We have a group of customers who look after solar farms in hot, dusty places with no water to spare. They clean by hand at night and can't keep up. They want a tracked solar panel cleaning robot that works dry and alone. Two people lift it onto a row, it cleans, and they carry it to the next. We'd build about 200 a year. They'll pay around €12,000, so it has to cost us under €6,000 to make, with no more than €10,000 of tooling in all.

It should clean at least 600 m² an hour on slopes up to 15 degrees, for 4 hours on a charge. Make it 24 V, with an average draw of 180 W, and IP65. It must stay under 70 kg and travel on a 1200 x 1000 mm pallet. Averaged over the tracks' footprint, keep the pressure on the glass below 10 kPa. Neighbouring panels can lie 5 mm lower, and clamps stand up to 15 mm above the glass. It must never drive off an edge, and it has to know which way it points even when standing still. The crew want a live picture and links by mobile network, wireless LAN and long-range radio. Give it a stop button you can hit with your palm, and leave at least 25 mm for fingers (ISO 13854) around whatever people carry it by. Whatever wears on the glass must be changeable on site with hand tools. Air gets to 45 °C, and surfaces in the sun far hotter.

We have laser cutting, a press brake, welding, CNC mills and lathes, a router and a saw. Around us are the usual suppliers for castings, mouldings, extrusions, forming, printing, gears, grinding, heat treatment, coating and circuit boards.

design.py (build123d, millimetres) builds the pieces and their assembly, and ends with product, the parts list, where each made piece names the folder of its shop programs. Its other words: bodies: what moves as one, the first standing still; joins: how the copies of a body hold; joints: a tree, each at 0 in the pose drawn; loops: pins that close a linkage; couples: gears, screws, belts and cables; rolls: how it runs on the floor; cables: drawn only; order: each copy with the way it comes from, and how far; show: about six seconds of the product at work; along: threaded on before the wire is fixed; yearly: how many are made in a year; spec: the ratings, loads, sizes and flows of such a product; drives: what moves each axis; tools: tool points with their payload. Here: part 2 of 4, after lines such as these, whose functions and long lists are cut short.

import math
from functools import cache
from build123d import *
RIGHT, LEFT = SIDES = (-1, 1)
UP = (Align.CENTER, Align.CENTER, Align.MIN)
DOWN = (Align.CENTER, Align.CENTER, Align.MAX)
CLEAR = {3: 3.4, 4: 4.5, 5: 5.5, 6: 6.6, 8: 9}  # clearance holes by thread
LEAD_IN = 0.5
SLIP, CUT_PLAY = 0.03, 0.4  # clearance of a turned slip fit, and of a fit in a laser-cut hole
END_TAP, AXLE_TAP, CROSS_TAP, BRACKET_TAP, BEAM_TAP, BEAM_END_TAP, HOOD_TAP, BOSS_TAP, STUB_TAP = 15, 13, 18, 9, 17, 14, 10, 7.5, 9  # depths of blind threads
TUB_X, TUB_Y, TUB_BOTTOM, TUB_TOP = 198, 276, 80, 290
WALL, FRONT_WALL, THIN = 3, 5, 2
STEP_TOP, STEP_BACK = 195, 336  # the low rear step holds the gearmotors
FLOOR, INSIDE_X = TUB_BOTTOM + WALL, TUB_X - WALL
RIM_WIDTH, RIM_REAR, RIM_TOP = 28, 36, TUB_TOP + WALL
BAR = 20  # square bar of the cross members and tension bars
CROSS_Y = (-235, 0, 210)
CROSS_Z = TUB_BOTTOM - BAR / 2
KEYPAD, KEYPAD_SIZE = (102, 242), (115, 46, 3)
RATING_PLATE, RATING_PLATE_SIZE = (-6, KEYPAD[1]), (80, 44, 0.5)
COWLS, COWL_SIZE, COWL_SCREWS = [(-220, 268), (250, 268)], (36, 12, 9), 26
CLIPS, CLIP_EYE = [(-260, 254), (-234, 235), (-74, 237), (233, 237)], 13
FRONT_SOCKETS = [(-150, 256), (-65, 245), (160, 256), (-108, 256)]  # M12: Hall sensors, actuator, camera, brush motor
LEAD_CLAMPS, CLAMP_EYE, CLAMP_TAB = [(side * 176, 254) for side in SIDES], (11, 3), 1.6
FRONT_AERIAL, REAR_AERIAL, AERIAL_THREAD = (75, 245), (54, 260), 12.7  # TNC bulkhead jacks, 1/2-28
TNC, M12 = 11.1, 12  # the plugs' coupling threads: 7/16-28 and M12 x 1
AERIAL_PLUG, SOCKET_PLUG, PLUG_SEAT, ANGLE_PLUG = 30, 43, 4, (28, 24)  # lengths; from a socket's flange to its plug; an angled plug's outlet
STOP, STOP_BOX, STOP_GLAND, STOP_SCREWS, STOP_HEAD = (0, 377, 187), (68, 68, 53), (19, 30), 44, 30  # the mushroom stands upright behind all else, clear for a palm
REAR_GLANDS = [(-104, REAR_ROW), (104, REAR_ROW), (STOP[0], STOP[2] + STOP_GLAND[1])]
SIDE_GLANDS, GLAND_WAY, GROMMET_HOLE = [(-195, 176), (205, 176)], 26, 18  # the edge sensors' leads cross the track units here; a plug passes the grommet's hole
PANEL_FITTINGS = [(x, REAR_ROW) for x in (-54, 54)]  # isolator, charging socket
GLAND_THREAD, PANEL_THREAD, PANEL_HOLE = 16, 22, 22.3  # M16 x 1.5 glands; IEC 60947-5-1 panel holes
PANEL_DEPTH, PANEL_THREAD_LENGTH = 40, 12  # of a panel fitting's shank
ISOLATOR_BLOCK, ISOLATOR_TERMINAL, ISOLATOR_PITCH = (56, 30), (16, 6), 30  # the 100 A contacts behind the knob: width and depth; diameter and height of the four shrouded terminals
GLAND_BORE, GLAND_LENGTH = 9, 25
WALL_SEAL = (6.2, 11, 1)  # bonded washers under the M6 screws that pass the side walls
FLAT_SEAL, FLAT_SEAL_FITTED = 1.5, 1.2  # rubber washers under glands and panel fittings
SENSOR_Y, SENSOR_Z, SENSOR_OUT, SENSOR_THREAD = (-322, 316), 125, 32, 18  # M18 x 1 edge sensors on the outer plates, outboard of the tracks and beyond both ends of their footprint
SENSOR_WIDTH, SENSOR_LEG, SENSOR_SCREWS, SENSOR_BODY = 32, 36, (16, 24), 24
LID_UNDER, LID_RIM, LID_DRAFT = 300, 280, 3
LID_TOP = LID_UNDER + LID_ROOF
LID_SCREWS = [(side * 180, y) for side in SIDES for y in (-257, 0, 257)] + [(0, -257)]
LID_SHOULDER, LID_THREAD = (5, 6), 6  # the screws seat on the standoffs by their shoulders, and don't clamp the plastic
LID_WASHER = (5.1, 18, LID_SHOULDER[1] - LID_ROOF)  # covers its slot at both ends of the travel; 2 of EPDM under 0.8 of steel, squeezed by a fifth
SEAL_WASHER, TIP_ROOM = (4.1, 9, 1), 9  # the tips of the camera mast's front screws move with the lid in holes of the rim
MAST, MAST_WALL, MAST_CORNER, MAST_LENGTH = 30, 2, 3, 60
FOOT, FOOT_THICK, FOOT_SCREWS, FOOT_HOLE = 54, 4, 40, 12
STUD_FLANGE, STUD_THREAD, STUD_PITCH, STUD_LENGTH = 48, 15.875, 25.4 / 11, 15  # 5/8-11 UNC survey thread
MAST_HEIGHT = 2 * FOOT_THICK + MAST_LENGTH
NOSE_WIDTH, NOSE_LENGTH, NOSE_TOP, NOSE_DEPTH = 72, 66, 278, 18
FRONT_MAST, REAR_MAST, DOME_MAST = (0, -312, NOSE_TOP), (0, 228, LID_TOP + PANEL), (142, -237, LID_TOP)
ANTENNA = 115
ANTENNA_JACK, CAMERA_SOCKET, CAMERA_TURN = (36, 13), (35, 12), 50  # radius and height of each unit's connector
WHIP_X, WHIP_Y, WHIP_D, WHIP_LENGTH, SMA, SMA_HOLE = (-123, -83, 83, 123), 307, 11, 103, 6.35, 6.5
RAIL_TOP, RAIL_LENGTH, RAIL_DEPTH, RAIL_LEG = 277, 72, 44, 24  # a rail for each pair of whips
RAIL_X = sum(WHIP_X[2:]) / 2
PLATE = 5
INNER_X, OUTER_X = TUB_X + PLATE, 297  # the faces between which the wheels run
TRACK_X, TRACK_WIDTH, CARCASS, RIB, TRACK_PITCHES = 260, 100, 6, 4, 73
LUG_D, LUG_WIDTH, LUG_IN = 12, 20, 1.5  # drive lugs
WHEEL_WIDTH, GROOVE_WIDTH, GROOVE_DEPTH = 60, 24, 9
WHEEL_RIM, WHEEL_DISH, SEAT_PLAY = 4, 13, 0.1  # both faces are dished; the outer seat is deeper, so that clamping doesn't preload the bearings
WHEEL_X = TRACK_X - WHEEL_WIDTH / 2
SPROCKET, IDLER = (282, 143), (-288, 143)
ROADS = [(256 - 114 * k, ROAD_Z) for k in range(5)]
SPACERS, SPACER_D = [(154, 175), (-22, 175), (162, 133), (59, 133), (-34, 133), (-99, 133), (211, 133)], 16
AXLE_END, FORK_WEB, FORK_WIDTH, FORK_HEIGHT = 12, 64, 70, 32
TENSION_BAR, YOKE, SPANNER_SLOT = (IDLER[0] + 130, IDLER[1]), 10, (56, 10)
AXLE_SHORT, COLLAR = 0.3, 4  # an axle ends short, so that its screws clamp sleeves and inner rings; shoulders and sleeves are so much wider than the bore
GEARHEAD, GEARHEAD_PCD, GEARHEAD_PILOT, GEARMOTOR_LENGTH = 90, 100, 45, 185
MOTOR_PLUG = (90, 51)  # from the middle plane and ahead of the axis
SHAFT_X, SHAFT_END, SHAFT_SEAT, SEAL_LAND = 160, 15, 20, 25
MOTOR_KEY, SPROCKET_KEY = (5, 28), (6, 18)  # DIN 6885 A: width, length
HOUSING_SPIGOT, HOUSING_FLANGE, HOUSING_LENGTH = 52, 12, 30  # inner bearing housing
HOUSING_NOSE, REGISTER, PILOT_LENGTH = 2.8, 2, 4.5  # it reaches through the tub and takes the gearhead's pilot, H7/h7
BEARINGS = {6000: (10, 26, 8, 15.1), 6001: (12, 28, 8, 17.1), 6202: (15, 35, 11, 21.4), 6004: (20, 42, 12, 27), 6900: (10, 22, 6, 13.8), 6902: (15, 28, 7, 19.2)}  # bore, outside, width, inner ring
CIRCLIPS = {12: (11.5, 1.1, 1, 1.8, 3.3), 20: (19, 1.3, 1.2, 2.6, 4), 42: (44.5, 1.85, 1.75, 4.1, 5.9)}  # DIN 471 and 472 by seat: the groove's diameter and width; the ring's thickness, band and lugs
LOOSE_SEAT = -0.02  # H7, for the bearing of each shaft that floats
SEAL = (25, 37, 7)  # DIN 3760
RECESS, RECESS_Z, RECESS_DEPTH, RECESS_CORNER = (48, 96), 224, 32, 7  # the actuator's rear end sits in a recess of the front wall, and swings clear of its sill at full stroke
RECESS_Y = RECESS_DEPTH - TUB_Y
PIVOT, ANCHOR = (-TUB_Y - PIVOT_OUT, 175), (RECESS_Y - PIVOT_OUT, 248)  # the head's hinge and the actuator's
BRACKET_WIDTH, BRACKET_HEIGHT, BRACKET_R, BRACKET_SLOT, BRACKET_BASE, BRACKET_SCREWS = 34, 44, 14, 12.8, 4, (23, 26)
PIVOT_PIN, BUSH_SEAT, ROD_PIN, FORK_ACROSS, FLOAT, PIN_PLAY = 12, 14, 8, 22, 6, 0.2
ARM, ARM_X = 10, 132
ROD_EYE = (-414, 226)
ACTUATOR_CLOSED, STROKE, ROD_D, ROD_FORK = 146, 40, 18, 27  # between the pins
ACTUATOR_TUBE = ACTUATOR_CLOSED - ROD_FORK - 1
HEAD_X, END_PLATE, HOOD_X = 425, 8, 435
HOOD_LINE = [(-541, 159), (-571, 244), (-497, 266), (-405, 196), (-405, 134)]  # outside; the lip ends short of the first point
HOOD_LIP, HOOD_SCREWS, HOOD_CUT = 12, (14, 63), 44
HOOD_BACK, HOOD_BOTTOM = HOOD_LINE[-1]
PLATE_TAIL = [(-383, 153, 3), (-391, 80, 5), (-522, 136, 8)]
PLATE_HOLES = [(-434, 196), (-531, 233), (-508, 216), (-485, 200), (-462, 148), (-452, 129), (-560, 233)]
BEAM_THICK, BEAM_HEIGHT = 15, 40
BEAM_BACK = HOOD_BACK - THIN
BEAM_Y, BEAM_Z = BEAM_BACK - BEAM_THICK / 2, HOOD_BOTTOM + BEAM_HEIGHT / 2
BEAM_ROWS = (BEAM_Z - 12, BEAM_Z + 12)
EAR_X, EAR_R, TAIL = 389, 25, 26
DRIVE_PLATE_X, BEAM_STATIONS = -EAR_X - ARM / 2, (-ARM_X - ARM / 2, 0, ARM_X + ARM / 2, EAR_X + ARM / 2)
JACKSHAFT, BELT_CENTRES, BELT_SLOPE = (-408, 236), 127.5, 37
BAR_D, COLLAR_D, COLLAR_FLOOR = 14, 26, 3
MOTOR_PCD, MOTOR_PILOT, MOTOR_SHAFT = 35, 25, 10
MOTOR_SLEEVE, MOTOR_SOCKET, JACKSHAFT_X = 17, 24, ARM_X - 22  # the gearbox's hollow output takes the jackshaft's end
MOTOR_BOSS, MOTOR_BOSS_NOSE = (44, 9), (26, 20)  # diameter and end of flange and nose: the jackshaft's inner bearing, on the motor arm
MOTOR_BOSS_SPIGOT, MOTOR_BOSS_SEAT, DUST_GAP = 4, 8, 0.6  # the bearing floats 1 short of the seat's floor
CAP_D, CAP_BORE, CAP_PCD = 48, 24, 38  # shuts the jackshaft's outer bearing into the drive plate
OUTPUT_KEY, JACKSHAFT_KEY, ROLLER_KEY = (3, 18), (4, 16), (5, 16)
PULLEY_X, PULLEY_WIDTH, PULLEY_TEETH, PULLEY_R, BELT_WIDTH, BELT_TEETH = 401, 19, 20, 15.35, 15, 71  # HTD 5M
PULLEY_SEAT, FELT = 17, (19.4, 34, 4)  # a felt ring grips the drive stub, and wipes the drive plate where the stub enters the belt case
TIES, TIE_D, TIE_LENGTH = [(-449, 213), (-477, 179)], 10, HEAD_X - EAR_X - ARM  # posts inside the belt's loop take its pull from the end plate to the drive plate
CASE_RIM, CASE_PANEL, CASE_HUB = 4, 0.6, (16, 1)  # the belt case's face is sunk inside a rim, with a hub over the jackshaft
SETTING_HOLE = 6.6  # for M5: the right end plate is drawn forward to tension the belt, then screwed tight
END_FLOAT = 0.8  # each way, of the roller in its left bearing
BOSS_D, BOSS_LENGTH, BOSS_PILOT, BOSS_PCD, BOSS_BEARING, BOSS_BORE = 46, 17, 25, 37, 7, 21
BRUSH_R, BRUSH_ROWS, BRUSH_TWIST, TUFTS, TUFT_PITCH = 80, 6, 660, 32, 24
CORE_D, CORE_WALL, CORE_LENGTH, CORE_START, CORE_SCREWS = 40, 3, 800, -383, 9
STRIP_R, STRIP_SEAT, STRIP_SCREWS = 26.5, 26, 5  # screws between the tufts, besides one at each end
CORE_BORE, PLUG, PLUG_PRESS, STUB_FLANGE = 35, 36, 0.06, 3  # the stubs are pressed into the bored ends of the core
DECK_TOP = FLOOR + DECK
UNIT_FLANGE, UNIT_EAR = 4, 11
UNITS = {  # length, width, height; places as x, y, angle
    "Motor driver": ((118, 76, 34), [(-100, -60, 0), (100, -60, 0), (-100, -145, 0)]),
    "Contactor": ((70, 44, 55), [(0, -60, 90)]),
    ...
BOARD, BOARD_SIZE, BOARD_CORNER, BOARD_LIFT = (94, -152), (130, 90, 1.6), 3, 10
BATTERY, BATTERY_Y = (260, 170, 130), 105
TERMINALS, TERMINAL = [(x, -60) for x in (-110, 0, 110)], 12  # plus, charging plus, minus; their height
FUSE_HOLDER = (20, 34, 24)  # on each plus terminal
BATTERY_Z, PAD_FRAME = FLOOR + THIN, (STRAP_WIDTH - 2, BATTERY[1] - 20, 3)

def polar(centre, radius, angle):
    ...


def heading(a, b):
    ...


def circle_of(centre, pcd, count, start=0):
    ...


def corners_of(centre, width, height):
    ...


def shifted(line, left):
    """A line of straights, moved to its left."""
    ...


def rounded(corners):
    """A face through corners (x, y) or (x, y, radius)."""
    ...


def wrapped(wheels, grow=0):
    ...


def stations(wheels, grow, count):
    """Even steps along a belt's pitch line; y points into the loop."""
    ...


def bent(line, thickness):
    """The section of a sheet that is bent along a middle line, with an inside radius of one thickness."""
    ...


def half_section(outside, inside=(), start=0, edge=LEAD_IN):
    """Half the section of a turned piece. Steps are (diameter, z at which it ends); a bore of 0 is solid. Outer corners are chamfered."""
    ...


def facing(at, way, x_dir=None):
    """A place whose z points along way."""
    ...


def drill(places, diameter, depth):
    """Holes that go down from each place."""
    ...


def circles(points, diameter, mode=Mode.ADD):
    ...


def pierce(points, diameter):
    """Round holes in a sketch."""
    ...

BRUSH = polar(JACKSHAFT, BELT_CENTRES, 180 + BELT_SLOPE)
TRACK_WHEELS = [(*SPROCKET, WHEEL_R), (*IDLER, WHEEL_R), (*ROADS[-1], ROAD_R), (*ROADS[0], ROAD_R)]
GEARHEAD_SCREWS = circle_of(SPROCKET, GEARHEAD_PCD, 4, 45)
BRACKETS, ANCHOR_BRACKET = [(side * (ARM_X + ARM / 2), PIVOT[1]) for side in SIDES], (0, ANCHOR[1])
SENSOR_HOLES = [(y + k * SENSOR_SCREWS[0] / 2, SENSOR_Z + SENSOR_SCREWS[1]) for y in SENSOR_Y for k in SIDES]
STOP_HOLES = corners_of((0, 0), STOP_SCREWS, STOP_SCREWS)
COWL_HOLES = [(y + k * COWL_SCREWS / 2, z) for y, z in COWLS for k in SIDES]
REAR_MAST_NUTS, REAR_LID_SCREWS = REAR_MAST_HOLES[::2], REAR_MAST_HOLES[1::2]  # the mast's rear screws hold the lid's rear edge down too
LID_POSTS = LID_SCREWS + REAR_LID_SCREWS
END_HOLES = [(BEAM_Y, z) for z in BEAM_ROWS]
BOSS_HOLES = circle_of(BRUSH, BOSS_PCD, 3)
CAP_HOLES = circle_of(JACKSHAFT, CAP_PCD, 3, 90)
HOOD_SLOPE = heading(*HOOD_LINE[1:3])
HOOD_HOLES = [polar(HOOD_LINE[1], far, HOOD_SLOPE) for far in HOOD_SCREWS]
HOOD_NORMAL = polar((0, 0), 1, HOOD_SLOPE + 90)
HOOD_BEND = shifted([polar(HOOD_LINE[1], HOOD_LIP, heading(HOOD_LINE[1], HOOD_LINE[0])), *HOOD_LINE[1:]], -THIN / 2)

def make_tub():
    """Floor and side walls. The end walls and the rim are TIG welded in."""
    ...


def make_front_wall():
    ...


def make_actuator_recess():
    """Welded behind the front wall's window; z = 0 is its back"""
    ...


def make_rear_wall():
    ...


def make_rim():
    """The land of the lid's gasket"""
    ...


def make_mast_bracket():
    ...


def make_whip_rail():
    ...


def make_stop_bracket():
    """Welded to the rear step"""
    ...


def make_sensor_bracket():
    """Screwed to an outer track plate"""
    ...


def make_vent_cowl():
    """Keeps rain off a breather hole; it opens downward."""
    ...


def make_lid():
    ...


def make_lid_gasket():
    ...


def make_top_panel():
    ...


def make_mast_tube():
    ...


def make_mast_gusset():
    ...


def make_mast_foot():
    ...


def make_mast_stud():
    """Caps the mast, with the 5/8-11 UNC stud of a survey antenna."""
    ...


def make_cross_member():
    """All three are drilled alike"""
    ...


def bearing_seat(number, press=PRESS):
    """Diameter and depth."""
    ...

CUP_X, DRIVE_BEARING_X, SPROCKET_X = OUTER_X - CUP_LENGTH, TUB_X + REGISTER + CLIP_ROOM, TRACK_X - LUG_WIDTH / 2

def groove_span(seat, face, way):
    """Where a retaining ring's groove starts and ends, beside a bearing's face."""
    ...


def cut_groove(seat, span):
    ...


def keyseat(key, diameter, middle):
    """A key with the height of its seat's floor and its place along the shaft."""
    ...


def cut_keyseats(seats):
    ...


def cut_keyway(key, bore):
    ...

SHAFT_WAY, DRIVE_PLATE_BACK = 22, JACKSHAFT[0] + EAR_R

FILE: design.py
@cache
def make_drive_plate():
    """Carries the bearing that locates the jackshaft, and closes the belt case; z = 0 is its outer face."""
    with BuildPart() as plate:
        with BuildSketch():
            add(wrapped([(*JACKSHAFT, EAR_R), (*BRUSH, EAR_R), (BEAM_BACK - 12, 182, -12), (BEAM_BACK, HOOD_BOTTOM, 0), (DRIVE_PLATE_BACK - 2, HOOD_BOTTOM + 2, 2)]))
            pierce([JACKSHAFT, BRUSH], SHAFT_WAY)
            pierce(TIES, 5)
            pierce(CAP_HOLES, 4)
        extrude(amount=ARM)
        drill([(*JACKSHAFT, ARM)], *bearing_seat(6001))
        drill([facing((DRIVE_PLATE_BACK, z, ARM / 2), (1, 0, 0)) for z in BEAM_ROWS], CLEAR[5], DRIVE_PLATE_BACK - BEAM_BACK)
    return plate.part


@cache
def make_bearing_cap():
    """Bears on the outer ring only"""
    with BuildPart() as cap:
        with BuildSketch():
            circles([JACKSHAFT], CAP_D)
            pierce([JACKSHAFT], CAP_BORE)
            pierce(CAP_HOLES, CLEAR[4])
        extrude(amount=WALL)
    return cap.part


@cache
def make_motor_boss():
    """Houses the jackshaft's inner bearing. Its spigot shares the arm's reamed bore with the gearbox's pilot, and the same four screws hold both; z = 0 lies on the arm."""
    bores = [(bearing_seat(6900, LOOSE_SEAT)[0], MOTOR_BOSS_SEAT), (BAR_D + DUST_GAP, MOTOR_BOSS_NOSE[1])]
    with BuildPart() as boss:
        revolve(half_section([(MOTOR_PILOT - SLIP, 0), MOTOR_BOSS, MOTOR_BOSS_NOSE], bores, start=-MOTOR_BOSS_SPIGOT, edge=0.3), Axis.Z)
        drill([(x, y, MOTOR_BOSS[1]) for x, y in circle_of((0, 0), MOTOR_PCD, 4, 45)], CLEAR[4], MOTOR_BOSS[1])
    return boss.part


@cache
def make_belt_case():
    """Hangs on the two tie posts, between the end plate and the drive plate; z = 0 lies on the end plate."""
    depth, pulleys = TIE_LENGTH - 0.2, [(*JACKSHAFT, EAR_R), (*BRUSH, EAR_R)]
    with BuildPart() as case:
        extrude(wrapped(pulleys), depth)
        chamfer(case.faces().sort_by(Axis.Z)[0].edges(), 1)
        extrude(Pos(0, 0, THIN) * wrapped(pulleys, -THIN), depth, mode=Mode.SUBTRACT)
        extrude(wrapped(pulleys, -CASE_RIM), CASE_PANEL, mode=Mode.SUBTRACT)
        with Locations((*JACKSHAFT, CASE_PANEL)):
            Cylinder(CASE_HUB[0] / 2, CASE_PANEL + CASE_HUB[1], align=DOWN)
        drill([(*BRUSH, THIN)], 2 * (EAR_R - THIN) - 0.6, THIN)
        drill([(y, z, THIN) for y, z in TIES], TIE_D + 0.4, THIN)
        drill([facing((BRUSH[0], BRUSH[1] - EAR_R, depth / 2), (0, -1, 0))], 3, THIN + 1)  # drain
    return case.part


@cache
def make_tie_post():
    with BuildPart() as post:
        revolve(half_section([(TIE_D, TIE_LENGTH)], [(CLEAR[5], TIE_LENGTH)], edge=0.2), Axis.Z)
    return post.part


@cache
def make_head_beam():
    with BuildPart() as beam:
        Box(2 * HEAD_X, BEAM_THICK, BEAM_HEIGHT)
        drill([facing((side * HEAD_X, 0, z - BEAM_Z), (side, 0, 0)) for side in SIDES for z in BEAM_ROWS], 5, BEAM_END_TAP)
        for places, diameter in (([DRIVE_PLATE_X], 5), (BEAM_STATIONS, CLEAR[5])):
            drill([facing((x, BEAM_THICK / 2, z - BEAM_Z), (0, 1, 0)) for x in places for z in BEAM_ROWS], diameter, BEAM_THICK)
    return beam.part


HOOD_SCREW_PLACES = [facing((side * (HEAD_X + END_PLATE / 2), y, z), (0, *HOOD_NORMAL)) for side in SIDES for y, z in HOOD_HOLES]
TAIL_TOP = HOOD_BOTTOM + BEAM_HEIGHT


@cache
def make_hood():
    slant = heading(*HOOD_LINE[2:4])
    with BuildPart() as hood:
        extrude(Plane.YZ * bent(HOOD_BEND, THIN), HOOD_X, both=True)
        drill(HOOD_SCREW_PLACES, CLEAR[4] + 1, THIN)  # wide, to follow the end plate
        drill([facing((x, HOOD_BACK, z), (0, 1, 0)) for x in BEAM_STATIONS for z in BEAM_ROWS], CLEAR[5], THIN)
        with BuildSketch(Plane.YZ.offset(1 - EAR_X)):  # way for the belt case
            with Locations(Location(polar(HOOD_LINE[2], HOOD_CUT, slant), slant)):
                Rectangle(150, 150, align=(Align.MIN, Align.CENTER))
        extrude(amount=-60, mode=Mode.SUBTRACT)
        with Locations((HEAD_X - 0.5, HOOD_BACK, TAIL_TOP + 2)):  # way for the end plate's tail
            Box(20, 10, 60, align=(Align.MIN, Align.CENTER, Align.MAX), mode=Mode.SUBTRACT)
    return hood.part


END_HOOD_TAPS = [polar(p, -THIN, HOOD_SLOPE + 90) for p in HOOD_HOLES]


@cache
def make_end_plate():
    under_hood = [(*p, r) for p, r in zip(shifted(HOOD_LINE, -THIN), (8, 3, 3, 3))]
    with BuildPart() as plate:
        with BuildSketch():
            add(rounded((under_hood + [(BEAM_BACK, TAIL_TOP, 3)] + PLATE_TAIL)[::-1]))
            pierce([BRUSH], BOSS_PILOT)
            pierce(BOSS_HOLES + PLATE_HOLES, CLEAR[4])
            pierce(END_HOLES + TIES, SETTING_HOLE)
        extrude(amount=END_PLATE)
        drill([facing((*p, END_PLATE / 2), (*HOOD_NORMAL, 0), (0, 0, 1)) for p in END_HOOD_TAPS], 4, HOOD_TAP)
    return plate.part


@cache
def make_brush_boss():
    """The roller's bearing housing; z = 0 lies on the end plate."""
    with BuildPart() as boss:
        revolve(half_section([(BOSS_PILOT - 0.05, 0), (BOSS_D, BOSS_LENGTH - 4), (BOSS_D - 8, BOSS_LENGTH)], [(BOSS_BORE, BOSS_BEARING), (bearing_seat(6902)[0], BOSS_LENGTH)], start=-4), Axis.Z)
        drill([facing((x, y, 0), (0, 0, -1)) for x, y in circle_of((0, 0), BOSS_PCD, 3)], 4, BOSS_TAP)
    return boss.part


STAY_LENGTH = EAR_X - ARM_X - ARM - 2 * COLLAR_FLOOR


@cache
def make_stay():
    with BuildPart() as stay:
        revolve(half_section([(BAR_D, STAY_LENGTH)]), Axis.Z)
        drill([facing((0, 0, 0), (0, 0, -1)), Pos(0, 0, STAY_LENGTH)], 6, END_TAP)
    return stay.part


@cache
def make_stay_collar():
    with BuildPart() as collar:
        revolve(half_section([(COLLAR_D, 10)], [(CLEAR[6], COLLAR_FLOOR), (BAR_D + 0.2, 10)]), Axis.Z)
    return collar.part


BOSS_SHOULDER_X, PULLEY_MIDDLE = ARM_X + ARM + MOTOR_BOSS_SEAT - 1, PULLEY_X + PULLEY_WIDTH / 2
JACKSHAFT_END, JACKSHAFT_CLIP_X = BEARINGS[6001][0], EAR_X + BEARINGS[6001][2]
JACKSHAFT_KEYSEATS = [keyseat(OUTPUT_KEY, MOTOR_SHAFT, OUTPUT_KEY[1] / 2 + 2), keyseat(JACKSHAFT_KEY, JACKSHAFT_END, PULLEY_MIDDLE - JACKSHAFT_X)]
JACKSHAFT_GROOVE = groove_span(JACKSHAFT_END, JACKSHAFT_CLIP_X - JACKSHAFT_X, 1)


@cache
def make_jackshaft():
    """Runs in a bearing at each end, so that the belt's pull stays off the gearbox."""
    steps = [(MOTOR_SHAFT - SLIP, BOSS_SHOULDER_X), (BAR_D - 1, BOSS_SHOULDER_X + 2), (BAR_D, EAR_X), (JACKSHAFT_END - SLIP, PULLEY_X + PULLEY_WIDTH)]
    with BuildPart() as shaft:
        revolve(half_section([(d, x - JACKSHAFT_X) for d, x in steps]), Axis.Z)
        cut_groove(JACKSHAFT_END, JACKSHAFT_GROOVE)
        cut_keyseats(JACKSHAFT_KEYSEATS)
    return shaft.part


def round_the_core(radius, z, turn=0):
    return [Rot(0, 0, turn + 360 * k / BRUSH_ROWS) * facing((radius, 0, z), (1, 0, 0)) for k in range(BRUSH_ROWS)]


TWIST = BRUSH_TWIST / (CORE_LENGTH - 2 * CORE_SCREWS)  # degrees a millimetre, right-handed
STRIP_STATIONS = [CORE_LENGTH / 2 + (k - STRIP_SCREWS // 2) * 6 * TUFT_PITCH for k in range(STRIP_SCREWS)]  # after every sixth tuft


def along_the_strips(radius):
    return [at for z in STRIP_STATIONS for at in round_the_core(radius, z, TWIST * (z - CORE_SCREWS))]


@cache
def make_brush_core():
    bores = [(CORE_BORE, PLUG + 2), (CORE_D - 2 * CORE_WALL, CORE_LENGTH - PLUG - 2), (CORE_BORE, CORE_LENGTH)]
    with BuildPart() as core:
        revolve(half_section([(CORE_D, CORE_LENGTH)], bores, edge=0.3), Axis.Z)
        for z in (CORE_SCREWS, CORE_LENGTH - CORE_SCREWS):
            drill(round_the_core(CORE_D / 2, z), CLEAR[4], CORE_WALL + 1)
        drill(along_the_strips(CORE_D / 2), 3, CORE_WALL + 1)
    return core.part


PLUG_D = CORE_BORE + PLUG_PRESS
BRUSH_BEARING_X = HEAD_X + END_PLATE + BOSS_BEARING
JOURNAL_END_X = BRUSH_BEARING_X + BEARINGS[6902][2]
ROLLER_KEYSEAT = keyseat(ROLLER_KEY, PULLEY_SEAT, PULLEY_MIDDLE + CORE_START)


def stub(core_x, steps, shoulder_x, end_x):
    """A plug in the core's end with the roller's journal; z = 0 is the core's end."""
    steps = [(d, x - core_x) for d, x in [*steps, (PULLEY_SEAT - SLIP, shoulder_x), (BEARINGS[6902][0] - SLIP, end_x)]]
    with BuildPart() as part:
        revolve(half_section([(PLUG_D, 0), (CORE_D, STUB_FLANGE), *steps], start=-PLUG, edge=0.3), Axis.Z)
        drill([Pos(0, 0, steps[-1][1])], 6, AXLE_TAP)
        drill(round_the_core(PLUG_D / 2, -CORE_SCREWS), 4, STUB_TAP)
    return part.part


@cache
def make_drive_stub():
    """Its screw clamps the bearing that locates the roller, and tightens as it turns."""
    with BuildPart() as part:
        add(stub(-CORE_START, [(SHAFT_WAY - 2, PULLEY_X)], BRUSH_BEARING_X, JOURNAL_END_X - AXLE_SHORT))
        cut_keyseats([ROLLER_KEYSEAT])
    return part.part


@cache
def make_idle_stub():
    """Floats in its bearing, to take up the sawn lengths of core and beam; its washer seats on the journal's end."""
    return stub(CORE_START + CORE_LENGTH, [], BRUSH_BEARING_X - END_FLOAT, JOURNAL_END_X + END_FLOAT)


# ---- Bought parts
STANDOFFS = {3: 4.2, 4: 7.1}  # self-clinching: the hole for each thread
E_CLIPS = {6: (12, 0.7), 9: (18.5, 1.1)}  # DIN 6799 by groove: outside, thickness
KEY_SIZE = {3: 2, 4: 2.5, 5: 3, 6: 4, 8: 5}


def hexagon(across, height, z=0, mode=Mode.ADD):
    extrude(Pos(0, 0, z) * rounded(circle_of((0, 0), across / math.cos(math.radians(30)), 6)), height, mode=mode)


@cache
def make_button_screw(d, length):
    """ISO 7380"""
    head, high = {3: 5.7, 4: 7.6, 5: 9.5, 6: 10.5, 8: 14}[d] / 2, 0.55 * d
    with BuildPart() as screw:
        with BuildSketch(Plane.XZ):
            with BuildLine():
                Polyline((0.4 * d, high), (0, high), (0, -length), (0.4 * d, -length), (d / 2, 0.1 * d - length), (d / 2, 0), (head, 0), (head, 0.15 * high))
                RadiusArc((head, 0.15 * high), (0.4 * d, high), -head)
            make_face()
        revolve(axis=Axis.Z)
        hexagon(KEY_SIZE[d], high, 0.35 * high, Mode.SUBTRACT)
    return screw.part


@cache
def make_cap_screw(d, length):
    """ISO 4762"""
    with BuildPart() as screw:
        revolve(half_section([(d, 0), ({5: 8.5, 6: 10}[d], d)], start=-length, edge=0.3), Axis.Z)
        hexagon(d - 1, d, 0.45 * d, Mode.SUBTRACT)
    return screw.part


@cache
def make_lid_screw():
    """A shoulder screw with a low head."""
    shoulder, length = LID_SHOULDER
    with BuildPart() as screw:
        revolve(half_section([(4, -length), (shoulder, 0), (9, 2.5)], start=-length - LID_THREAD, edge=0.4), Axis.Z)
        hexagon(KEY_SIZE[4], 2, 0.5, Mode.SUBTRACT)
    return screw.part


@cache
def make_set_screw(d, length):
    """ISO 4026"""
    with BuildPart() as screw:
        revolve(half_section([(d, 0)], start=-length, edge=0.4), Axis.Z)
        hexagon(d / 2, 2, -2, Mode.SUBTRACT)
    return screw.part


@cache
def make_tapping_screw():
    with BuildPart() as screw:
        revolve(Plane.XZ * rounded([(0, -9.5), (0.3, -9.5), (1.45, -7.2), (1.45, 0), (2.75, 0), (2.75, 1.3), (1.8, 2.4), (0, 2.4)]), Axis.Z)
    return screw.part


@cache
def make_tension_bolt():
    """ISO 4017 M8x90"""
    with BuildPart() as bolt:
        Cylinder(4, 90, align=DOWN)
        hexagon(13, 5.3)
    return bolt.part


@cache
def make_nut(d, across, height):
    with BuildPart() as nut:
        hexagon(across, height)
        drill([(0, 0, height)], d, height)
    return nut.part


@cache
def make_lock_nut():
    """ISO 10511 M4"""
    with BuildPart() as nut:
        hexagon(7, 3.2)
        Cylinder(3.3, 5, align=UP)
        drill([(0, 0, 5)], 4, 5)
    return nut.part


@cache
def make_ring(bore, outside, height):
    with BuildPart() as ring:
        Cylinder(outside / 2, height, align=UP)
        drill([(0, 0, height)], bore, height)
    return ring.part


def make_inner_ring(number):
    bore, _, width, ring = BEARINGS[number]
    return make_ring(bore, ring, width)


def make_outer_ring(number):
    _, outside, width, ring = BEARINGS[number]
    return make_ring(ring + 0.6, outside, width)


@cache
def make_e_clip(groove):
    outside, thick = E_CLIPS[groove]
    with BuildPart() as clip:
        add(make_ring(groove, outside, thick))
        Box(outside, 0.85 * groove, thick, align=(Align.MIN, Align.CENTER, Align.MIN), mode=Mode.SUBTRACT)
    return clip.part


@cache
def make_circlip(seat):
    """DIN 471 on a shaft, DIN 472 in a bore, as it sits in its groove."""
    groove, _, thick, band, lug = CIRCLIPS[seat]
    way, half = math.copysign(1, seat - groove), (Align.MIN, Align.CENTER, Align.MIN)
    with BuildPart() as clip:
        add(make_ring(*sorted((groove, groove + 2 * way * lug)), thick))
        Box(groove, 3 * lug, thick, align=half, mode=Mode.INTERSECT)
        add(make_ring(*sorted((groove, groove + 2 * way * band)), thick))
        Box(groove, lug, thick, align=half, mode=Mode.SUBTRACT)
        eyes = groove / 2 + way * lug / 2
        drill([(*polar((0, 0), eyes, side * math.degrees(math.asin(lug / eyes))), thick) for side in SIDES], lug / 2, thick)
    return clip.part


@cache
def make_key(width, length):
    with BuildPart() as key:
        with BuildSketch(Plane.YZ):
            SlotOverall(length, width, rotation=90)
        extrude(amount=width)
    return key.part


@cache
def make_shaft_seal():
    bore, outside, width = SEAL
    with BuildPart() as seal:
        revolve(half_section([(outside + 0.3, width)], [(outside - 3, 4), (bore - 0.6, 5), (bore + 1, width)], edge=0), Axis.Z)
    return seal.part


@cache
def make_pivot_bush():
    """z = 0 lies on the arm."""
    with BuildPart() as bush:
        revolve(half_section([(BUSH_SEAT + 0.06, 0), (20, 1)], [(PIVOT_PIN + 0.03, 1)], start=-4, edge=0), Axis.Z)
    return bush.part


@cache
def make_gland():
    with BuildPart() as gland:
        revolve(Plane.XZ * rounded([(0, -8), (8, -8), (8, 0), (7.6, 0), (7.6, 5.5), (10.6, 5.5), (10.6, 21, 5), (7.6, GLAND_LENGTH), (0, GLAND_LENGTH)]), Axis.Z)
        hexagon(19, 3.5)
        drill([(0, 0, GLAND_LENGTH)], GLAND_BORE, GLAND_LENGTH + 8)
    return gland.part


@cache
def make_gland_seal(lead, squeeze, count=1):
    """The insert that a gland's cap squeezes onto its leads; z = 0 is the gland's tip."""
    with BuildPart() as seal:
        Cylinder(GLAND_BORE / 2 + squeeze, 10, align=DOWN)
        with GridLocations(lead + 1, 0, count, 1):
            Cylinder(lead / 2, 10, align=DOWN, mode=Mode.SUBTRACT)
    return seal.part


@cache
def make_grommet(hole, wall):
    """z = 0 lies on the wall's face."""
    with BuildPart() as grommet:
        revolve(half_section([(hole + 1.5, -wall), (hole, 0), (hole + 3, 1.5)], [(4.4, 1.5)], start=-wall - 1.5), Axis.Z)
    return grommet.part


@cache
def make_bulkhead(shank, length, across, coupling):
    """A sealed panel socket; z = 0 lies on its washer."""
    with BuildPart() as socket:
        revolve(half_section([(shank, 0), (coupling, PLUG_SEAT + 10)], start=-length), Axis.Z)
        hexagon(across, PLUG_SEAT)
    return socket.part


@cache
def make_plug(coupling, length):
    """A straight plug with its coupling nut; z = 0 is its mouth."""
    with BuildPart() as plug:
        revolve(half_section([(15, 14), (13, length - 8), (9, length)], [(coupling, 10.5), (0, length)]), Axis.Z)
    return plug.part


@cache
def make_angled_plug():
    """Its lead leaves along x."""
    out, high = ANGLE_PLUG
    with BuildPart() as plug:
        revolve(half_section([(15, 14), (13, high + 6)], [(M12, 10.5), (0, high + 6)]), Axis.Z)
        with Locations(facing((0, 0, high), (1, 0, 0))):
            Cylinder(4.5, out, align=UP)
    return plug.part


@cache
def make_lead_clamp():
    """A P-clip for a lead of 4; z = 0 lies on the wall."""
    with BuildPart() as clamp:
        with Locations((-5, 0, 0)):
            Box(CLAMP_EYE[0] + 5, 10, CLAMP_TAB, align=(Align.MIN, Align.CENTER, Align.MIN))
        eye = facing((CLAMP_EYE[0], 5, CLAMP_EYE[1]), (0, 1, 0))
        with Locations(eye):
            Cylinder(CLAMP_EYE[1] - 0.1, 10, align=DOWN)
        drill([eye], 4, 10)
        drill([(0, 0, CLAMP_TAB)], CLEAR[4], CLAMP_TAB)
    return clamp.part


@cache
def make_rating_plate():
    with BuildPart() as plate:
        with BuildSketch():
            RectangleRounded(*RATING_PLATE_SIZE[:2], 2)
        extrude(amount=RATING_PLATE_SIZE[2])
    return plate.part


@cache
def make_vent_patch():
    with BuildPart() as patch:
        Cylinder(6.5, 0.4, align=UP)
    return patch.part


@cache
def make_cable_clip():
    with BuildPart() as clip:
        Box(12, 12, 20, align=UP)
        drill([facing((6, 0, CLIP_EYE), (1, 0, 0))], 9, 12)
        drill([facing((0, 0, 0), (0, 0, -1))], 4, 7)
    return clip.part


@cache
def make_track():
    """An endless corded rubber track: ribs outside, drive lugs inside."""
    steps = stations(TRACK_WHEELS, CARCASS / 2, TRACK_PITCHES)
    rib = rounded([(-7.5, 0), (-5, -CARCASS / 2 - RIB - 1), (5, -CARCASS / 2 - RIB - 1), (7.5, 0)])
    with BuildPart() as track:
        with BuildSketch():
            add(wrapped(TRACK_WHEELS, CARCASS))
            add([at * rib.face() for at in steps])
            add(wrapped(TRACK_WHEELS, CARCASS + RIB), mode=Mode.INTERSECT)
            add(wrapped(TRACK_WHEELS), mode=Mode.SUBTRACT)
        extrude(amount=TRACK_WIDTH / 2, both=True)
        with BuildSketch():
            with Locations(*[at * Pos(0, CARCASS / 2 + LUG_IN) for at in steps]):
                Circle(LUG_D / 2)
        extrude(amount=LUG_WIDTH / 2, both=True)
    return track.part


@cache
def make_track_motor():
    """Gearhead, motor, brake and encoder; z = 0 is the flange."""
    with BuildPart() as motor:
        with BuildSketch():
            RectangleRounded(GEARHEAD, GEARHEAD, 8)
        extrude(amount=-66)
        revolve(half_section([(56, -165), (74, -136), (80, -66), (GEARHEAD_PILOT - 0.02, PILOT_LENGTH)], start=-GEARMOTOR_LENGTH, edge=LEAD_IN), Axis.Z)
        with Locations((-MOTOR_PLUG[1], 0, MOTOR_PLUG[0] - INSIDE_X)):
            Box(14, 26, 30, align=(Align.MIN, Align.CENTER, Align.CENTER))
        drill([(0, 0, PILOT_LENGTH)], 26.2, PILOT_LENGTH + 40.2)
        drill([(x, y, 0) for x, y in circle_of((0, 0), GEARHEAD_PCD, 4, 45)], 6, 14)
    return motor.part


@cache
def make_track_motor_output():
    with BuildPart() as sleeve:
        revolve(half_section([(26, 2)], [(SHAFT_END, 2)], start=-40), Axis.Z)
        cut_keyway(MOTOR_KEY, SHAFT_END)
    return sleeve.part


BRUSH_MOTOR_LENGTH = 112


@cache
def make_brush_motor():
    """z = 0 is the gearbox's face."""
    with BuildPart() as motor:
        revolve(half_section([(57, -106), (56, -44), (57, -36), (42, 0), (MOTOR_PILOT - 0.05, 2)], start=-BRUSH_MOTOR_LENGTH, edge=0.8), Axis.Z)
        drill([(0, 0, 2)], MOTOR_SLEEVE + 0.2, MOTOR_SOCKET + 2.2)
        drill([(x, y, 0) for x, y in circle_of((0, 0), MOTOR_PCD, 4, 45)], 4, 8)
    return motor.part


@cache
def make_brush_motor_shaft():
    """The gearbox's hollow output."""
    with BuildPart() as shaft:
        revolve(half_section([(MOTOR_SLEEVE, 2)], [(MOTOR_SHAFT, 2)], start=-MOTOR_SOCKET), Axis.Z)
        cut_keyway(OUTPUT_KEY, MOTOR_SHAFT)
    return shaft.part


@cache
def make_actuator():
    """z runs from the rear eye along the rod; the motor lies under the tube."""
    with BuildPart() as case:
        extrude(Plane.YZ * wrapped([(0, 0, 12), (0, 20, 12)]), 6, both=True)
        extrude(Pos(0, 0, 19) * wrapped([(0, 0, 16), (0, -34, 18)]), 28)
        with Locations((0, 0, 47)):
            Cylinder(15, ACTUATOR_TUBE - 47, align=UP)
        with Locations((0, -34, 47)):
            Cylinder(16, 64, align=UP)
        drill([(0, 0, ACTUATOR_TUBE)], ROD_D + 0.1, ACTUATOR_TUBE - 40)
        drill([facing((6, 0, 0), (1, 0, 0))], PIVOT_PIN + 0.03, 12)
    return case.part


@cache
def make_actuator_rod():
    """z = 0 is the fork's pin."""
    with BuildPart() as rod:
        with Locations((0, 0, -ROD_FORK)):
            Cylinder(ROD_D / 2, ACTUATOR_TUBE - 40, align=DOWN)
        extrude(Plane.YZ * wrapped([(0, 0, 9), (-8, -26, 1), (8, -26, 1)]), FORK_ACROSS / 2, both=True)
        with Locations((0, 0, -22)):
            Box(ARM + 0.6, 20, 40, align=UP, mode=Mode.SUBTRACT)
        drill([facing((FORK_ACROSS / 2, 0, 0), (1, 0, 0))], ROD_PIN, FORK_ACROSS)
    return rod.part


@cache
def make_pulley(bore, key):
    with BuildPart() as pulley:
        revolve(half_section([(35, 1.5), (2 * PULLEY_R, PULLEY_WIDTH - 1.5), (35, PULLEY_WIDTH)], [(bore, PULLEY_WIDTH)], edge=0), Axis.Z)
        drill([(x, y, PULLEY_WIDTH - 1.5) for x, y in circle_of((0, 0), 2 * PULLEY_R - 1.2, PULLEY_TEETH)], 3.2, PULLEY_WIDTH - 3)
        cut_keyway(key, bore)
        drill([facing((-PULLEY_R - 1, 0, PULLEY_WIDTH / 2), (-1, 0, 0))], 4, PULLEY_R)
    return pulley.part


@cache
def make_brush_belt():
    pulleys = [(*JACKSHAFT, PULLEY_R), (*BRUSH, PULLEY_R)]
    with BuildPart() as belt:
        with BuildSketch():
            add(wrapped(pulleys, 1.75))
            add(wrapped(pulleys), mode=Mode.SUBTRACT)
            with Locations(*[at * Pos(0, 1.15) for at in stations(pulleys, 0.57, BELT_TEETH)]):
                Circle(1.45)
        extrude(amount=BELT_WIDTH / 2, both=True)
    return belt.part

@cache
def make_strip_brush():
    """One helical row: a channel on the core with tufts of nylon, each drawn as a solid. A worn row is unscrewed and unwound with the roller in place."""
    def on_helix(radius, z):
        return Rot(0, 0, TWIST * (z - CORE_SCREWS)) * facing((radius, 0, z), (1, 0, 0)) * Rot(0, 0, -math.degrees(math.atan(math.radians(TWIST) * radius)))
    with BuildSketch() as channel:
        with Locations(Rot(0, 0, -TWIST * CORE_SCREWS)):
            Rectangle(STRIP_R, 10, align=(Align.MIN, Align.CENTER))
        Circle(CORE_D / 2 + 0.03, mode=Mode.SUBTRACT)
    tuft_z = [(CORE_LENGTH - (TUFTS - 1) * TUFT_PITCH) / 2 + k * TUFT_PITCH for k in range(TUFTS)]
    tufts = [Solid.make_loft([on_helix(r, z) * Wire.make_rect(thick, long) for r, thick, long in ((STRIP_R - 2, 6, 16), (BRUSH_R - 1, 10, 30))], ruled=True) for z in tuft_z]
    with BuildPart() as strip:
        add(Solid.extrude_linear_with_rotation(channel.face(), (0, 0, 0), (0, 0, CORE_LENGTH), TWIST * CORE_LENGTH))
        add(tufts)
        for heights, size, spot_face in (((CORE_SCREWS, CORE_LENGTH - CORE_SCREWS), 4, 8), (STRIP_STATIONS, 3, 6.2)):
            places = [on_helix(STRIP_SEAT + 2, z) for z in heights]
            drill(places, spot_face, 2)
            drill(places, CLEAR[size], 10)
    return strip.part


@cache
def make_antenna_base():
    with BuildPart() as base:
        revolve(Plane.XZ * rounded([(STUD_THREAD / 2, 0), (19, 0), (21, 12, 4), (ANTENNA / 2 - 1, 21, 2), (ANTENNA / 2, 26), (0, 26), (0, STUD_LENGTH + 2), (STUD_THREAD / 2, STUD_LENGTH + 2)]), Axis.Z)
        with Locations((ANTENNA_JACK[0], 0, ANTENNA_JACK[1])):  # the TNC jack, beside the blind mounting thread
            Cylinder(7, 8, align=UP)
            Cylinder(TNC / 2, 10, align=DOWN)
    return base.part


@cache
def make_antenna_radome():
    with BuildPart() as radome:
        with BuildSketch(Plane.XZ):
            with BuildLine():
                Polyline((0, 18), (0, 0), (ANTENNA / 2, 0), (ANTENNA / 2 - 0.5, 3), (ANTENNA / 2 - 4, 5))
                TangentArc((0, 18), (ANTENNA / 2 - 4, 5), tangent=(1, 0))
            make_face()
        revolve(axis=Axis.Z)
    return radome.part


CAMERA_SOCKET_AT = Rot(0, 0, CAMERA_TURN) * facing((CAMERA_SOCKET[0], 0, CAMERA_SOCKET[1]), (1, 0, 0), (0, 0, -1))


@cache
def make_dome_camera():
    with BuildPart() as dome:
        revolve(Plane.XZ * rounded([(STUD_THREAD / 2, 0), (33, 0, 2), (33, 24, 3), (21, 26, 2), (19, 45), (0, 45), (0, STUD_LENGTH + 2), (STUD_THREAD / 2, STUD_LENGTH + 2)]), Axis.Z)
        with Locations((0, 0, 60)):
            Sphere(27)
        drill([Rot(0, 0, angle) * facing((33, 0, 10), (1, 0, 0)) for angle in (-120, -90, -60)], 4, 2)
        with Locations(CAMERA_SOCKET_AT):
            Cylinder(7.5, 6, align=DOWN)
            Cylinder(M12 / 2, 10, align=UP)
    return dome.part


@cache
def make_whip():
    with BuildPart() as whip:
        revolve(Plane.XZ * rounded([(0, -10), (SMA / 2, -10), (SMA / 2, 0), (WHIP_D / 2 + 0.5, 0), (WHIP_D / 2 + 0.5, 20), (WHIP_D / 2, 22), (WHIP_D / 2, WHIP_LENGTH, 2.5), (0, WHIP_LENGTH)]), Axis.Z)
    return whip.part


@cache
def make_edge_sensor():
    """z = 0 lies on its bracket; it looks toward -z."""
    with BuildPart() as sensor:
        revolve(half_section([(SENSOR_THREAD, SENSOR_BODY), (M12, SENSOR_BODY + 10)], start=-30), Axis.Z)
        hexagon(24, 4)
    return sensor.part


@cache
def make_panel_fitting(*head):
    """A part for a 22.3 panel hole; head is its steps in front of the panel."""
    with BuildPart() as fitting:
        revolve(half_section([(PANEL_THREAD - 2, -PANEL_THREAD_LENGTH), (PANEL_THREAD, 0), *head], start=-PANEL_DEPTH, edge=1), Axis.Z)
    return fitting.part


@cache
def make_stop_box():
    """The sealed box of the stop button; its gland points to -y."""
    width, length, height = STOP_BOX
    with BuildPart() as box:
        with BuildSketch():
            RectangleRounded(width, length, 8)
        extrude(amount=height)
        chamfer(box.faces().sort_by(Axis.Z)[-1].edges(), 2)
        with Locations(facing((0, -length / 2, STOP_GLAND[1]), (0, -1, 0))):
            Cylinder(7.5, STOP_GLAND[0], align=UP)
        drill([facing((x, y, 0), (0, 0, -1)) for x, y in STOP_HOLES], 4, 9)
    return box.part


@cache
def make_stop_button():
    with BuildPart() as button:
        revolve(half_section([(30, 8), (20, 18), (40, STOP_HEAD)], edge=2), Axis.Z)
    return button.part


@cache
def make_isolator():
    with BuildPart() as isolator:
        add(make_panel_fitting((32, 8)))
        with Locations((0, 0, 8)):
            Box(8, 30, 16, align=UP)
    return isolator.part


@cache
def make_isolator_block():
    """The isolator's two poles. They latch onto its shank from inside, once the panel nut is tight."""
    width, depth = ISOLATOR_BLOCK
    with BuildPart() as block:
        with BuildSketch():
            RectangleRounded(width, width, 5)
        extrude(amount=-depth)
        with Locations(*[(x, y, -depth) for x, y in corners_of((0, 0), ISOLATOR_PITCH, ISOLATOR_PITCH)]):
            Cylinder(ISOLATOR_TERMINAL[0] / 2, ISOLATOR_TERMINAL[1], align=DOWN)
        drill([(0, 0, 0)], PANEL_THREAD - 2, PANEL_DEPTH - PANEL_THREAD_LENGTH)
    return block.part


@cache
def make_keypad():
    length, height, thick = KEYPAD_SIZE
    with BuildPart() as keypad:
        with BuildSketch():
            RectangleRounded(length, height, 3)
        extrude(amount=thick)
        with Locations((0, 0, thick)):
            Box(length - 10, height - 8, 1, align=DOWN, mode=Mode.SUBTRACT)
        with BuildSketch(Plane.XY.offset(thick - 1)):
            with GridLocations(24, 18, 4, 2):
                RectangleRounded(17, 11, 2)
        extrude(amount=1)
    return keypad.part


@cache
def make_battery():
    with BuildPart() as battery:
        Box(*BATTERY, align=UP)
        fillet(battery.edges().filter_by(Axis.Z), 6)
        with Locations(*[(x, y, BATTERY[2]) for x, y in TERMINALS]):
            Cylinder(9, TERMINAL, align=UP)  # shrouded terminals
        drill([(*plus, BATTERY[2] + TERMINAL) for plus in TERMINALS[:2]], 6, TERMINAL)
    return battery.part


@cache
def make_fuse_holder():
    """A covered fuse on a lug; z = 0 lies on the battery's terminal."""
    width, length, height = FUSE_HOLDER
    with BuildPart() as holder:
        with Locations((0, -10, 0)):
            Box(width, length + 20, 3, align=(Align.CENTER, Align.MIN, Align.MIN))
        with Locations((0, 10, 0)):
            Box(width, length, height, align=(Align.CENTER, Align.MIN, Align.MIN))
        drill([(0, 0, 3)], CLEAR[6], 3)
    return holder.part


@cache
def make_unit(name):
    """A cased unit on the deck, with a screw flange at each end and a row of sockets on top."""
    length, width, height = UNITS[name][0]
    case = length - 2 * UNIT_EAR
    with BuildPart() as unit:
        Box(length, width, UNIT_FLANGE, align=UP)
        Box(case, width, height - 6, align=UP)
        with GridLocations(case / 3, 0, 3, 1):
            Box(case / 3 - 4, min(width - 12, 24), height, align=UP)
        drill([(side * (length / 2 - 5), 0, UNIT_FLANGE) for side in SIDES], CLEAR[4], UNIT_FLANGE)
    return unit.part


# ---- Places
def outward(x, points, sides=SIDES, way=1):
    """Places at (y, z) on each side, x from the middle, whose z points outward (way = -1: inward)."""
    return [facing((side * x, y, z), (side * way, 0, 0)) for side in sides for y, z in points]


def upright(x, thickness, points=((0, 0),), sides=SIDES):
    """Places of a plate that is sketched in (y, z) and lies from x to x + thickness on each side."""
    return [facing((min(side * x, side * (x + thickness)), y, z), (1, 0, 0)) for side in sides for y, z in points]


def on_front(points, y=-TUB_Y, way=-1):
    return [facing((x, y, z), (0, way, 0)) for x, z in points]


def on_rear(points, y=TUB_Y, way=1):
    return on_front(points, y, way)


def in_seat(seat, start):
    """A key's place on a shaft that starts so far along the axis."""
    _, floor, middle = seat
    return Pos(floor, 0, start + middle)


def on_shaft(diameter, z, length):
    """A set screw's place, opposite the key."""
    return facing(((SLIP - diameter) / 2 - length, 0, z), (-1, 0, 0))


def level(points, z):
    return [Pos(x, y, z) for x, y, *_ in points]


FLIP = Rot(180, 0, 0)
MASTS = [Pos(FRONT_MAST), Pos(DOME_MAST), Pos(REAR_MAST)]
ANTENNAS = [at * Pos(0, 0, MAST_HEIGHT) for at in MASTS[::2]]
CAMERA = MASTS[1] * Pos(0, 0, MAST_HEIGHT)
GUSSETS = [MASTS[2] * Rot(0, 0, 90 * k) * facing((MAST / 2, WALL / 2, FOOT_THICK), (0, -1, 0)) for k in range(4)]
GLAND_SEATS, SOCKET_SEATS, AERIAL_SEATS = on_rear(REAR_GLANDS) + outward(TUB_X, SIDE_GLANDS), on_front(FRONT_SOCKETS), on_front([FRONT_AERIAL]) + on_rear([REAR_AERIAL])
GLANDS, SOCKETS, AERIALS, FITTINGS = ([at * Pos(0, 0, FLAT_SEAL_FITTED) for at in seats] for seats in (GLAND_SEATS, SOCKET_SEATS, AERIAL_SEATS, on_rear(PANEL_FITTINGS)))
ISOLATOR_BLOCK_AT = FITTINGS[0] * Pos(0, 0, -PANEL_THREAD_LENGTH)
GLAND_TIPS = [at * Pos(0, 0, GLAND_LENGTH) for at in GLANDS]
SOCKET_PLUGS = [at * Pos(0, 0, PLUG_SEAT) for at in SOCKETS]
AERIAL_PLUGS = [at * Pos(0, 0, PLUG_SEAT) for at in AERIALS] + [at * Pos(ANTENNA_JACK[0], 0, ANTENNA_JACK[1]) * FLIP for at in ANTENNAS]
CLAMP_PLACES = [at * Rot(0, 0, turn) for at, turn in zip(on_front(LEAD_CLAMPS), (180, 0))]
SENSOR_BRACKETS = [Pos(side * (OUTER_X + PLATE), y, SENSOR_Z) * Rot(0, 0, -90 * side) for side in SIDES for y in SENSOR_Y]
SENSORS = [at * Pos(0, SENSOR_OUT, 0) for at in SENSOR_BRACKETS]
ANGLED_PLUGS = [Pos(at.position) * Pos(0, 0, WALL + SENSOR_BODY) * Rot(0, 0, -math.copysign(90, at.position.Y)) for at in SENSORS] + [CAMERA * CAMERA_SOCKET_AT]
SENSOR_SEATS = outward(OUTER_X + PLATE + WALL, SENSOR_HOLES)
FUSES = [Pos(x, BATTERY_Y + y, BATTERY_Z + BATTERY[2] + TERMINAL) for x, y in TERMINALS[:2]]
TUB_SEATS, GEARHEAD_SEATS = outward(INSIDE_X, SPACERS + [TENSION_BAR], way=-1), outward(INNER_X + HOUSING_FLANGE, GEARHEAD_SCREWS)
DRIVES = outward(0, [SPROCKET])
DRUMS = [at * turn for at in outward(TRACK_X, [SPROCKET]) for turn in (Rot(0, 0, 60) * Pos(0, 0, LUG_WIDTH / 2), FLIP * Pos(0, 0, LUG_WIDTH / 2))]
FORKS = [Pos(side * TRACK_X, *IDLER) for side in SIDES]
TENSION_NUTS = [facing((side * TRACK_X, y, IDLER[1]), (0, way, 0)) for side in SIDES for y, way in ((IDLER[0] + FORK_WEB + WALL + YOKE, 1), (TENSION_BAR[0] - BAR / 2, -1), (TENSION_BAR[0] + BAR / 2, 1))]
ACTUATOR_WAY = (0, *polar((0, 0), 1, heading(ANCHOR, ROD_EYE)))
PINS = [facing((x + way * BRACKET_WIDTH / 2, *centre), (-way, 0, 0)) for (x, _), centre, way in zip([*BRACKETS, ANCHOR_BRACKET], (PIVOT, PIVOT, ANCHOR), (1, -1, 1))]
ROD_PIN_AT = facing((FORK_ACROSS / 2, *ROD_EYE), (-1, 0, 0))
JACKSHAFT_AT = outward(0, [JACKSHAFT], [RIGHT])[0] * Rot(0, 0, -BELT_SLOPE)
BRUSH_TURN = BELT_SLOPE + 180 + 180 / PULLEY_TEETH
BRUSH_AT = facing((0, *BRUSH), (1, 0, 0)) * Rot(0, 0, BRUSH_TURN)
CORE_AT = BRUSH_AT * Pos(0, 0, CORE_START)
STUB_AT = BRUSH_AT * FLIP
TUFT_SCREWS = [CORE_AT * at for at in along_the_strips(STRIP_SEAT)]


def bearing_pairs(points, number):
    return [at * Pos(0, 0, z) for at in outward(WHEEL_X, points) for z in (WHEEL_DISH, WHEEL_WIDTH - WHEEL_DISH - BEARINGS[number][2])]


def mast_screws(mast, z):
    return level(corners_of(mast, FOOT_SCREWS, FOOT_SCREWS), z)


LID_SEATS, REAR_LID_SEATS, CLIP_SEATS = level(LID_SCREWS, LID_TOP), level(REAR_LID_SCREWS, REAR_MAST[2] + FOOT_THICK), outward(TUB_X, CLIPS)
MAST_SEATS = [at for mast in (FRONT_MAST, DOME_MAST) for at in mast_screws(mast, mast[2] + FOOT_THICK)]
REAR_MAST_SEATS, CLAMP_SEATS = level(REAR_MAST_NUTS, REAR_MAST[2] + FOOT_THICK), on_front(LEAD_CLAMPS, -TUB_Y - CLAMP_TAB)
ON_WASHER, ON_WALL_SEAL = Pos(0, 0, SEAL_WASHER[2]), Pos(0, 0, WALL_SEAL[2])
UNDER_MASTS = [at * FLIP for at in mast_screws(FRONT_MAST, NOSE_TOP - WALL) + mast_screws(DOME_MAST, LID_UNDER) + level(REAR_MAST_NUTS, LID_UNDER)]
CLIP_PLACES = [at * Rot(0, 0, 90 * (k % len(CLIPS) == 0)) for k, at in enumerate(outward(INSIDE_X, CLIPS, way=-1))]  # the front one's eye stands upright
ROAD_BEARINGS, IDLER_BEARINGS = bearing_pairs(ROADS, 6000), bearing_pairs([IDLER], 6202)
DRIVE_BEARINGS = [at * Pos(0, 0, x) for at in DRIVES for x in (DRIVE_BEARING_X, CUP_X)]
BOSS_BEARING_AT = JACKSHAFT_AT * Pos(0, 0, BOSS_SHOULDER_X - BEARINGS[6900][2])
BRUSH_BEARINGS = outward(BRUSH_BEARING_X, [BRUSH])
JOURNAL_ENDS = outward(JOURNAL_END_X, [BRUSH], [RIGHT]) + outward(JOURNAL_END_X + END_FLOAT, [BRUSH], [LEFT])
BOARD_Z = DECK_TOP + BOARD_LIFT
unit_places = lambda name: [Pos(x, y, DECK_TOP) * Rot(0, 0, angle) for x, y, angle in UNITS[name][1]]

if __name__ == "__main__":
    assembly = Compound(children=[
        Location() * make_tub(),  # Tub-1
        on_front([(0, 0)], FRONT_WALL - TUB_Y)[0] * make_front_wall(),  # Front wall-1
        on_front([(0, RECESS_Z)], RECESS_Y + FRONT_WALL)[0] * make_actuator_recess(),  # Actuator recess-1
        Location() * make_rear_wall(),  # Rear wall-1
        Pos(0, 0, TUB_TOP) * make_rim(),  # Rim-1
        Pos(0, -TUB_Y, NOSE_TOP) * make_mast_bracket(),  # Mast bracket-1
        *[Pos(side * RAIL_X, TUB_Y, RAIL_TOP) * make_whip_rail() for side in SIDES],  # Whip rail
        Pos(STOP[0], STEP_BACK, STOP[2]) * make_stop_bracket(),  # Stop bracket-1
        *[at * make_ring(4, STANDOFFS[4], LID_UNDER - TUB_TOP) for at in level(LID_POSTS, TUB_TOP)],  # Lid standoff
        Pos(0, 0, RIM_TOP) * make_lid_gasket(),  # Lid gasket-1
        Pos(0, 0, LID_RIM) * make_lid(),  # Lid-1
        Pos(0, 0, LID_TOP) * make_top_panel(),  # Top panel-1
        *[at * make_ring(*SEAL_WASHER) for at in REAR_LID_SEATS + CLIP_SEATS + MAST_SEATS + REAR_MAST_SEATS + CLAMP_SEATS],  # Sealing washer
        *[at * make_ring(*LID_WASHER) for at in LID_SEATS],  # Lid washer
        *[at * Pos(0, 0, LID_WASHER[2]) * make_lid_screw() for at in LID_SEATS],  # Lid screw
        *[at * ON_WASHER * make_button_screw(4, 20) for at in REAR_LID_SEATS],  # Rear lid screw
        *[at * make_mast_foot() for at in MASTS],  # Mast foot
        *[at * Pos(0, 0, FOOT_THICK) * make_mast_tube() for at in MASTS],  # Mast tube
        *[at * make_mast_gusset() for at in GUSSETS],  # Mast gusset
        *[at * Pos(0, 0, FOOT_THICK + MAST_LENGTH) * make_mast_stud() for at in MASTS],  # Mast stud
        *[at * ON_WASHER * make_button_screw(4, 16) for at in MAST_SEATS],  # Mast screw
        *[at * ON_WASHER * make_button_screw(4, 20) for at in REAR_MAST_SEATS],  # Rear mast screw
        *[at * make_ring(4.3, 9, 0.8) for at in UNDER_MASTS],  # Mast washer
        *[at * Pos(0, 0, 0.8) * make_lock_nut() for at in UNDER_MASTS],  # Mast nut
        *[at * make_antenna_base() for at in ANTENNAS],  # Antenna base
        *[at * Pos(0, 0, 26) * make_antenna_radome() for at in ANTENNAS],  # Antenna radome
        CAMERA * make_dome_camera(),  # Dome camera-1
        *[Pos(x, WHIP_Y, RAIL_TOP) * make_whip() for x in WHIP_X],  # Whip antenna
        *[Pos(x, WHIP_Y, RAIL_TOP - WALL) * FLIP * make_nut(SMA, 8, 2) for x in WHIP_X],  # Whip nut
        outward(TUB_X, [KEYPAD], [RIGHT])[0] * make_keypad(),  # Keypad-1
        outward(TUB_X, [RATING_PLATE], [RIGHT])[0] * make_rating_plate(),  # Rating plate-1
        *[facing((side * TUB_X, y, z), (side, 0, 0), (0, side, 0)) * make_vent_cowl() for side in SIDES for y, z in COWLS],  # Vent cowl
        *[at * make_vent_patch() for at in outward(INSIDE_X, COWLS, way=-1)],  # Vent patch
        *[at * make_tapping_screw() for at in outward(INSIDE_X, COWL_HOLES, way=-1)],  # Cowl screw
        *[at * make_cable_clip() for at in CLIP_PLACES],  # Cable clip
        *[at * ON_WASHER * make_button_screw(4, 10) for at in CLIP_SEATS],  # Clip screw
        *[at * make_lead_clamp() for at in CLAMP_PLACES],  # Lead clamp
        *[at * ON_WASHER * make_button_screw(4, 8) for at in CLAMP_SEATS],  # Clamp screw
        *[at * make_ring(GLAND_THREAD, 19.5, FLAT_SEAL) for at in GLAND_SEATS + SOCKET_SEATS],  # Gland washer
        *[at * make_gland() for at in GLANDS],  # Gland
        *[at * make_gland_seal(4, 0.55) for at in GLAND_TIPS[2:]],  # Small gland seal
        *[at * make_gland_seal(3, 0.55, count=2) for at in GLAND_TIPS[:2]],  # Twin gland seal
        *[at * make_nut(GLAND_THREAD, 20, 4) for at in on_rear(REAR_GLANDS, TUB_Y - WALL, -1) + outward(INSIDE_X, SIDE_GLANDS, way=-1)],  # Gland nut
        *[at * make_grommet(GROMMET_HOLE, PLATE) for at in outward(OUTER_X + PLATE, SIDE_GLANDS)],  # Plate grommet
        *[at * make_bulkhead(GLAND_THREAD, 8, 19, M12) for at in SOCKETS[:3]],  # Signal socket
        SOCKETS[3] * make_bulkhead(GLAND_THREAD, 8, 19, M12),  # Power socket-1
        *[at * make_plug(M12, SOCKET_PLUG) for at in SOCKET_PLUGS[:3]],  # Signal plug
        SOCKET_PLUGS[3] * make_plug(M12, SOCKET_PLUG),  # Power plug-1
        *[at * make_angled_plug() for at in ANGLED_PLUGS],  # Angled plug
        *[at * make_ring(AERIAL_THREAD, 17, FLAT_SEAL) for at in AERIAL_SEATS],  # Aerial gasket
        *[at * make_bulkhead(AERIAL_THREAD, 12, 17, TNC) for at in AERIALS],  # Aerial socket
        *[at * make_nut(AERIAL_THREAD, 16, 3) for at in on_front([FRONT_AERIAL], FRONT_WALL - TUB_Y, 1) + on_rear([REAR_AERIAL], TUB_Y - WALL, -1)],  # Aerial nut
        *[at * make_plug(TNC, AERIAL_PLUG) for at in AERIAL_PLUGS],  # Aerial plug
        *[at * make_ring(PANEL_THREAD, 29, FLAT_SEAL) for at in on_rear(PANEL_FITTINGS)],  # Panel gasket
        Pos(STOP) * make_stop_box(),  # Stop box-1
        Pos(STOP) * Pos(0, 0, STOP_BOX[2]) * make_stop_button(),  # Stop button-1
        *[Pos(STOP) * at * FLIP * make_button_screw(4, 10) for at in level(STOP_HOLES, -WALL)],  # Stop screw
        FITTINGS[0] * make_isolator(),  # Isolator-1
        ISOLATOR_BLOCK_AT * make_isolator_block(),  # Isolator block-1
        FITTINGS[1] * make_panel_fitting((30, 3), (24, 16)),  # Charging socket-1
        *[at * make_nut(PANEL_THREAD, 27, 5) for at in on_rear(PANEL_FITTINGS, TUB_Y - WALL, -1)],  # Panel nut
        *[at * make_sensor_bracket() for at in SENSOR_BRACKETS],  # Sensor bracket
        *[at * make_ring(4.3, 9, 0.8) for at in SENSOR_SEATS],  # Sensor washer
        *[at * Pos(0, 0, 0.8) * make_button_screw(4, 8) for at in SENSOR_SEATS],  # Sensor screw
        *[at * Pos(0, 0, WALL) * make_edge_sensor() for at in SENSORS],  # Edge sensor
        *[at * FLIP * make_nut(SENSOR_THREAD, 24, 4) for at in SENSORS],  # Sensor nut
        *[Pos(0, y, CROSS_Z) * make_cross_member() for y in CROSS_Y],  # Cross member
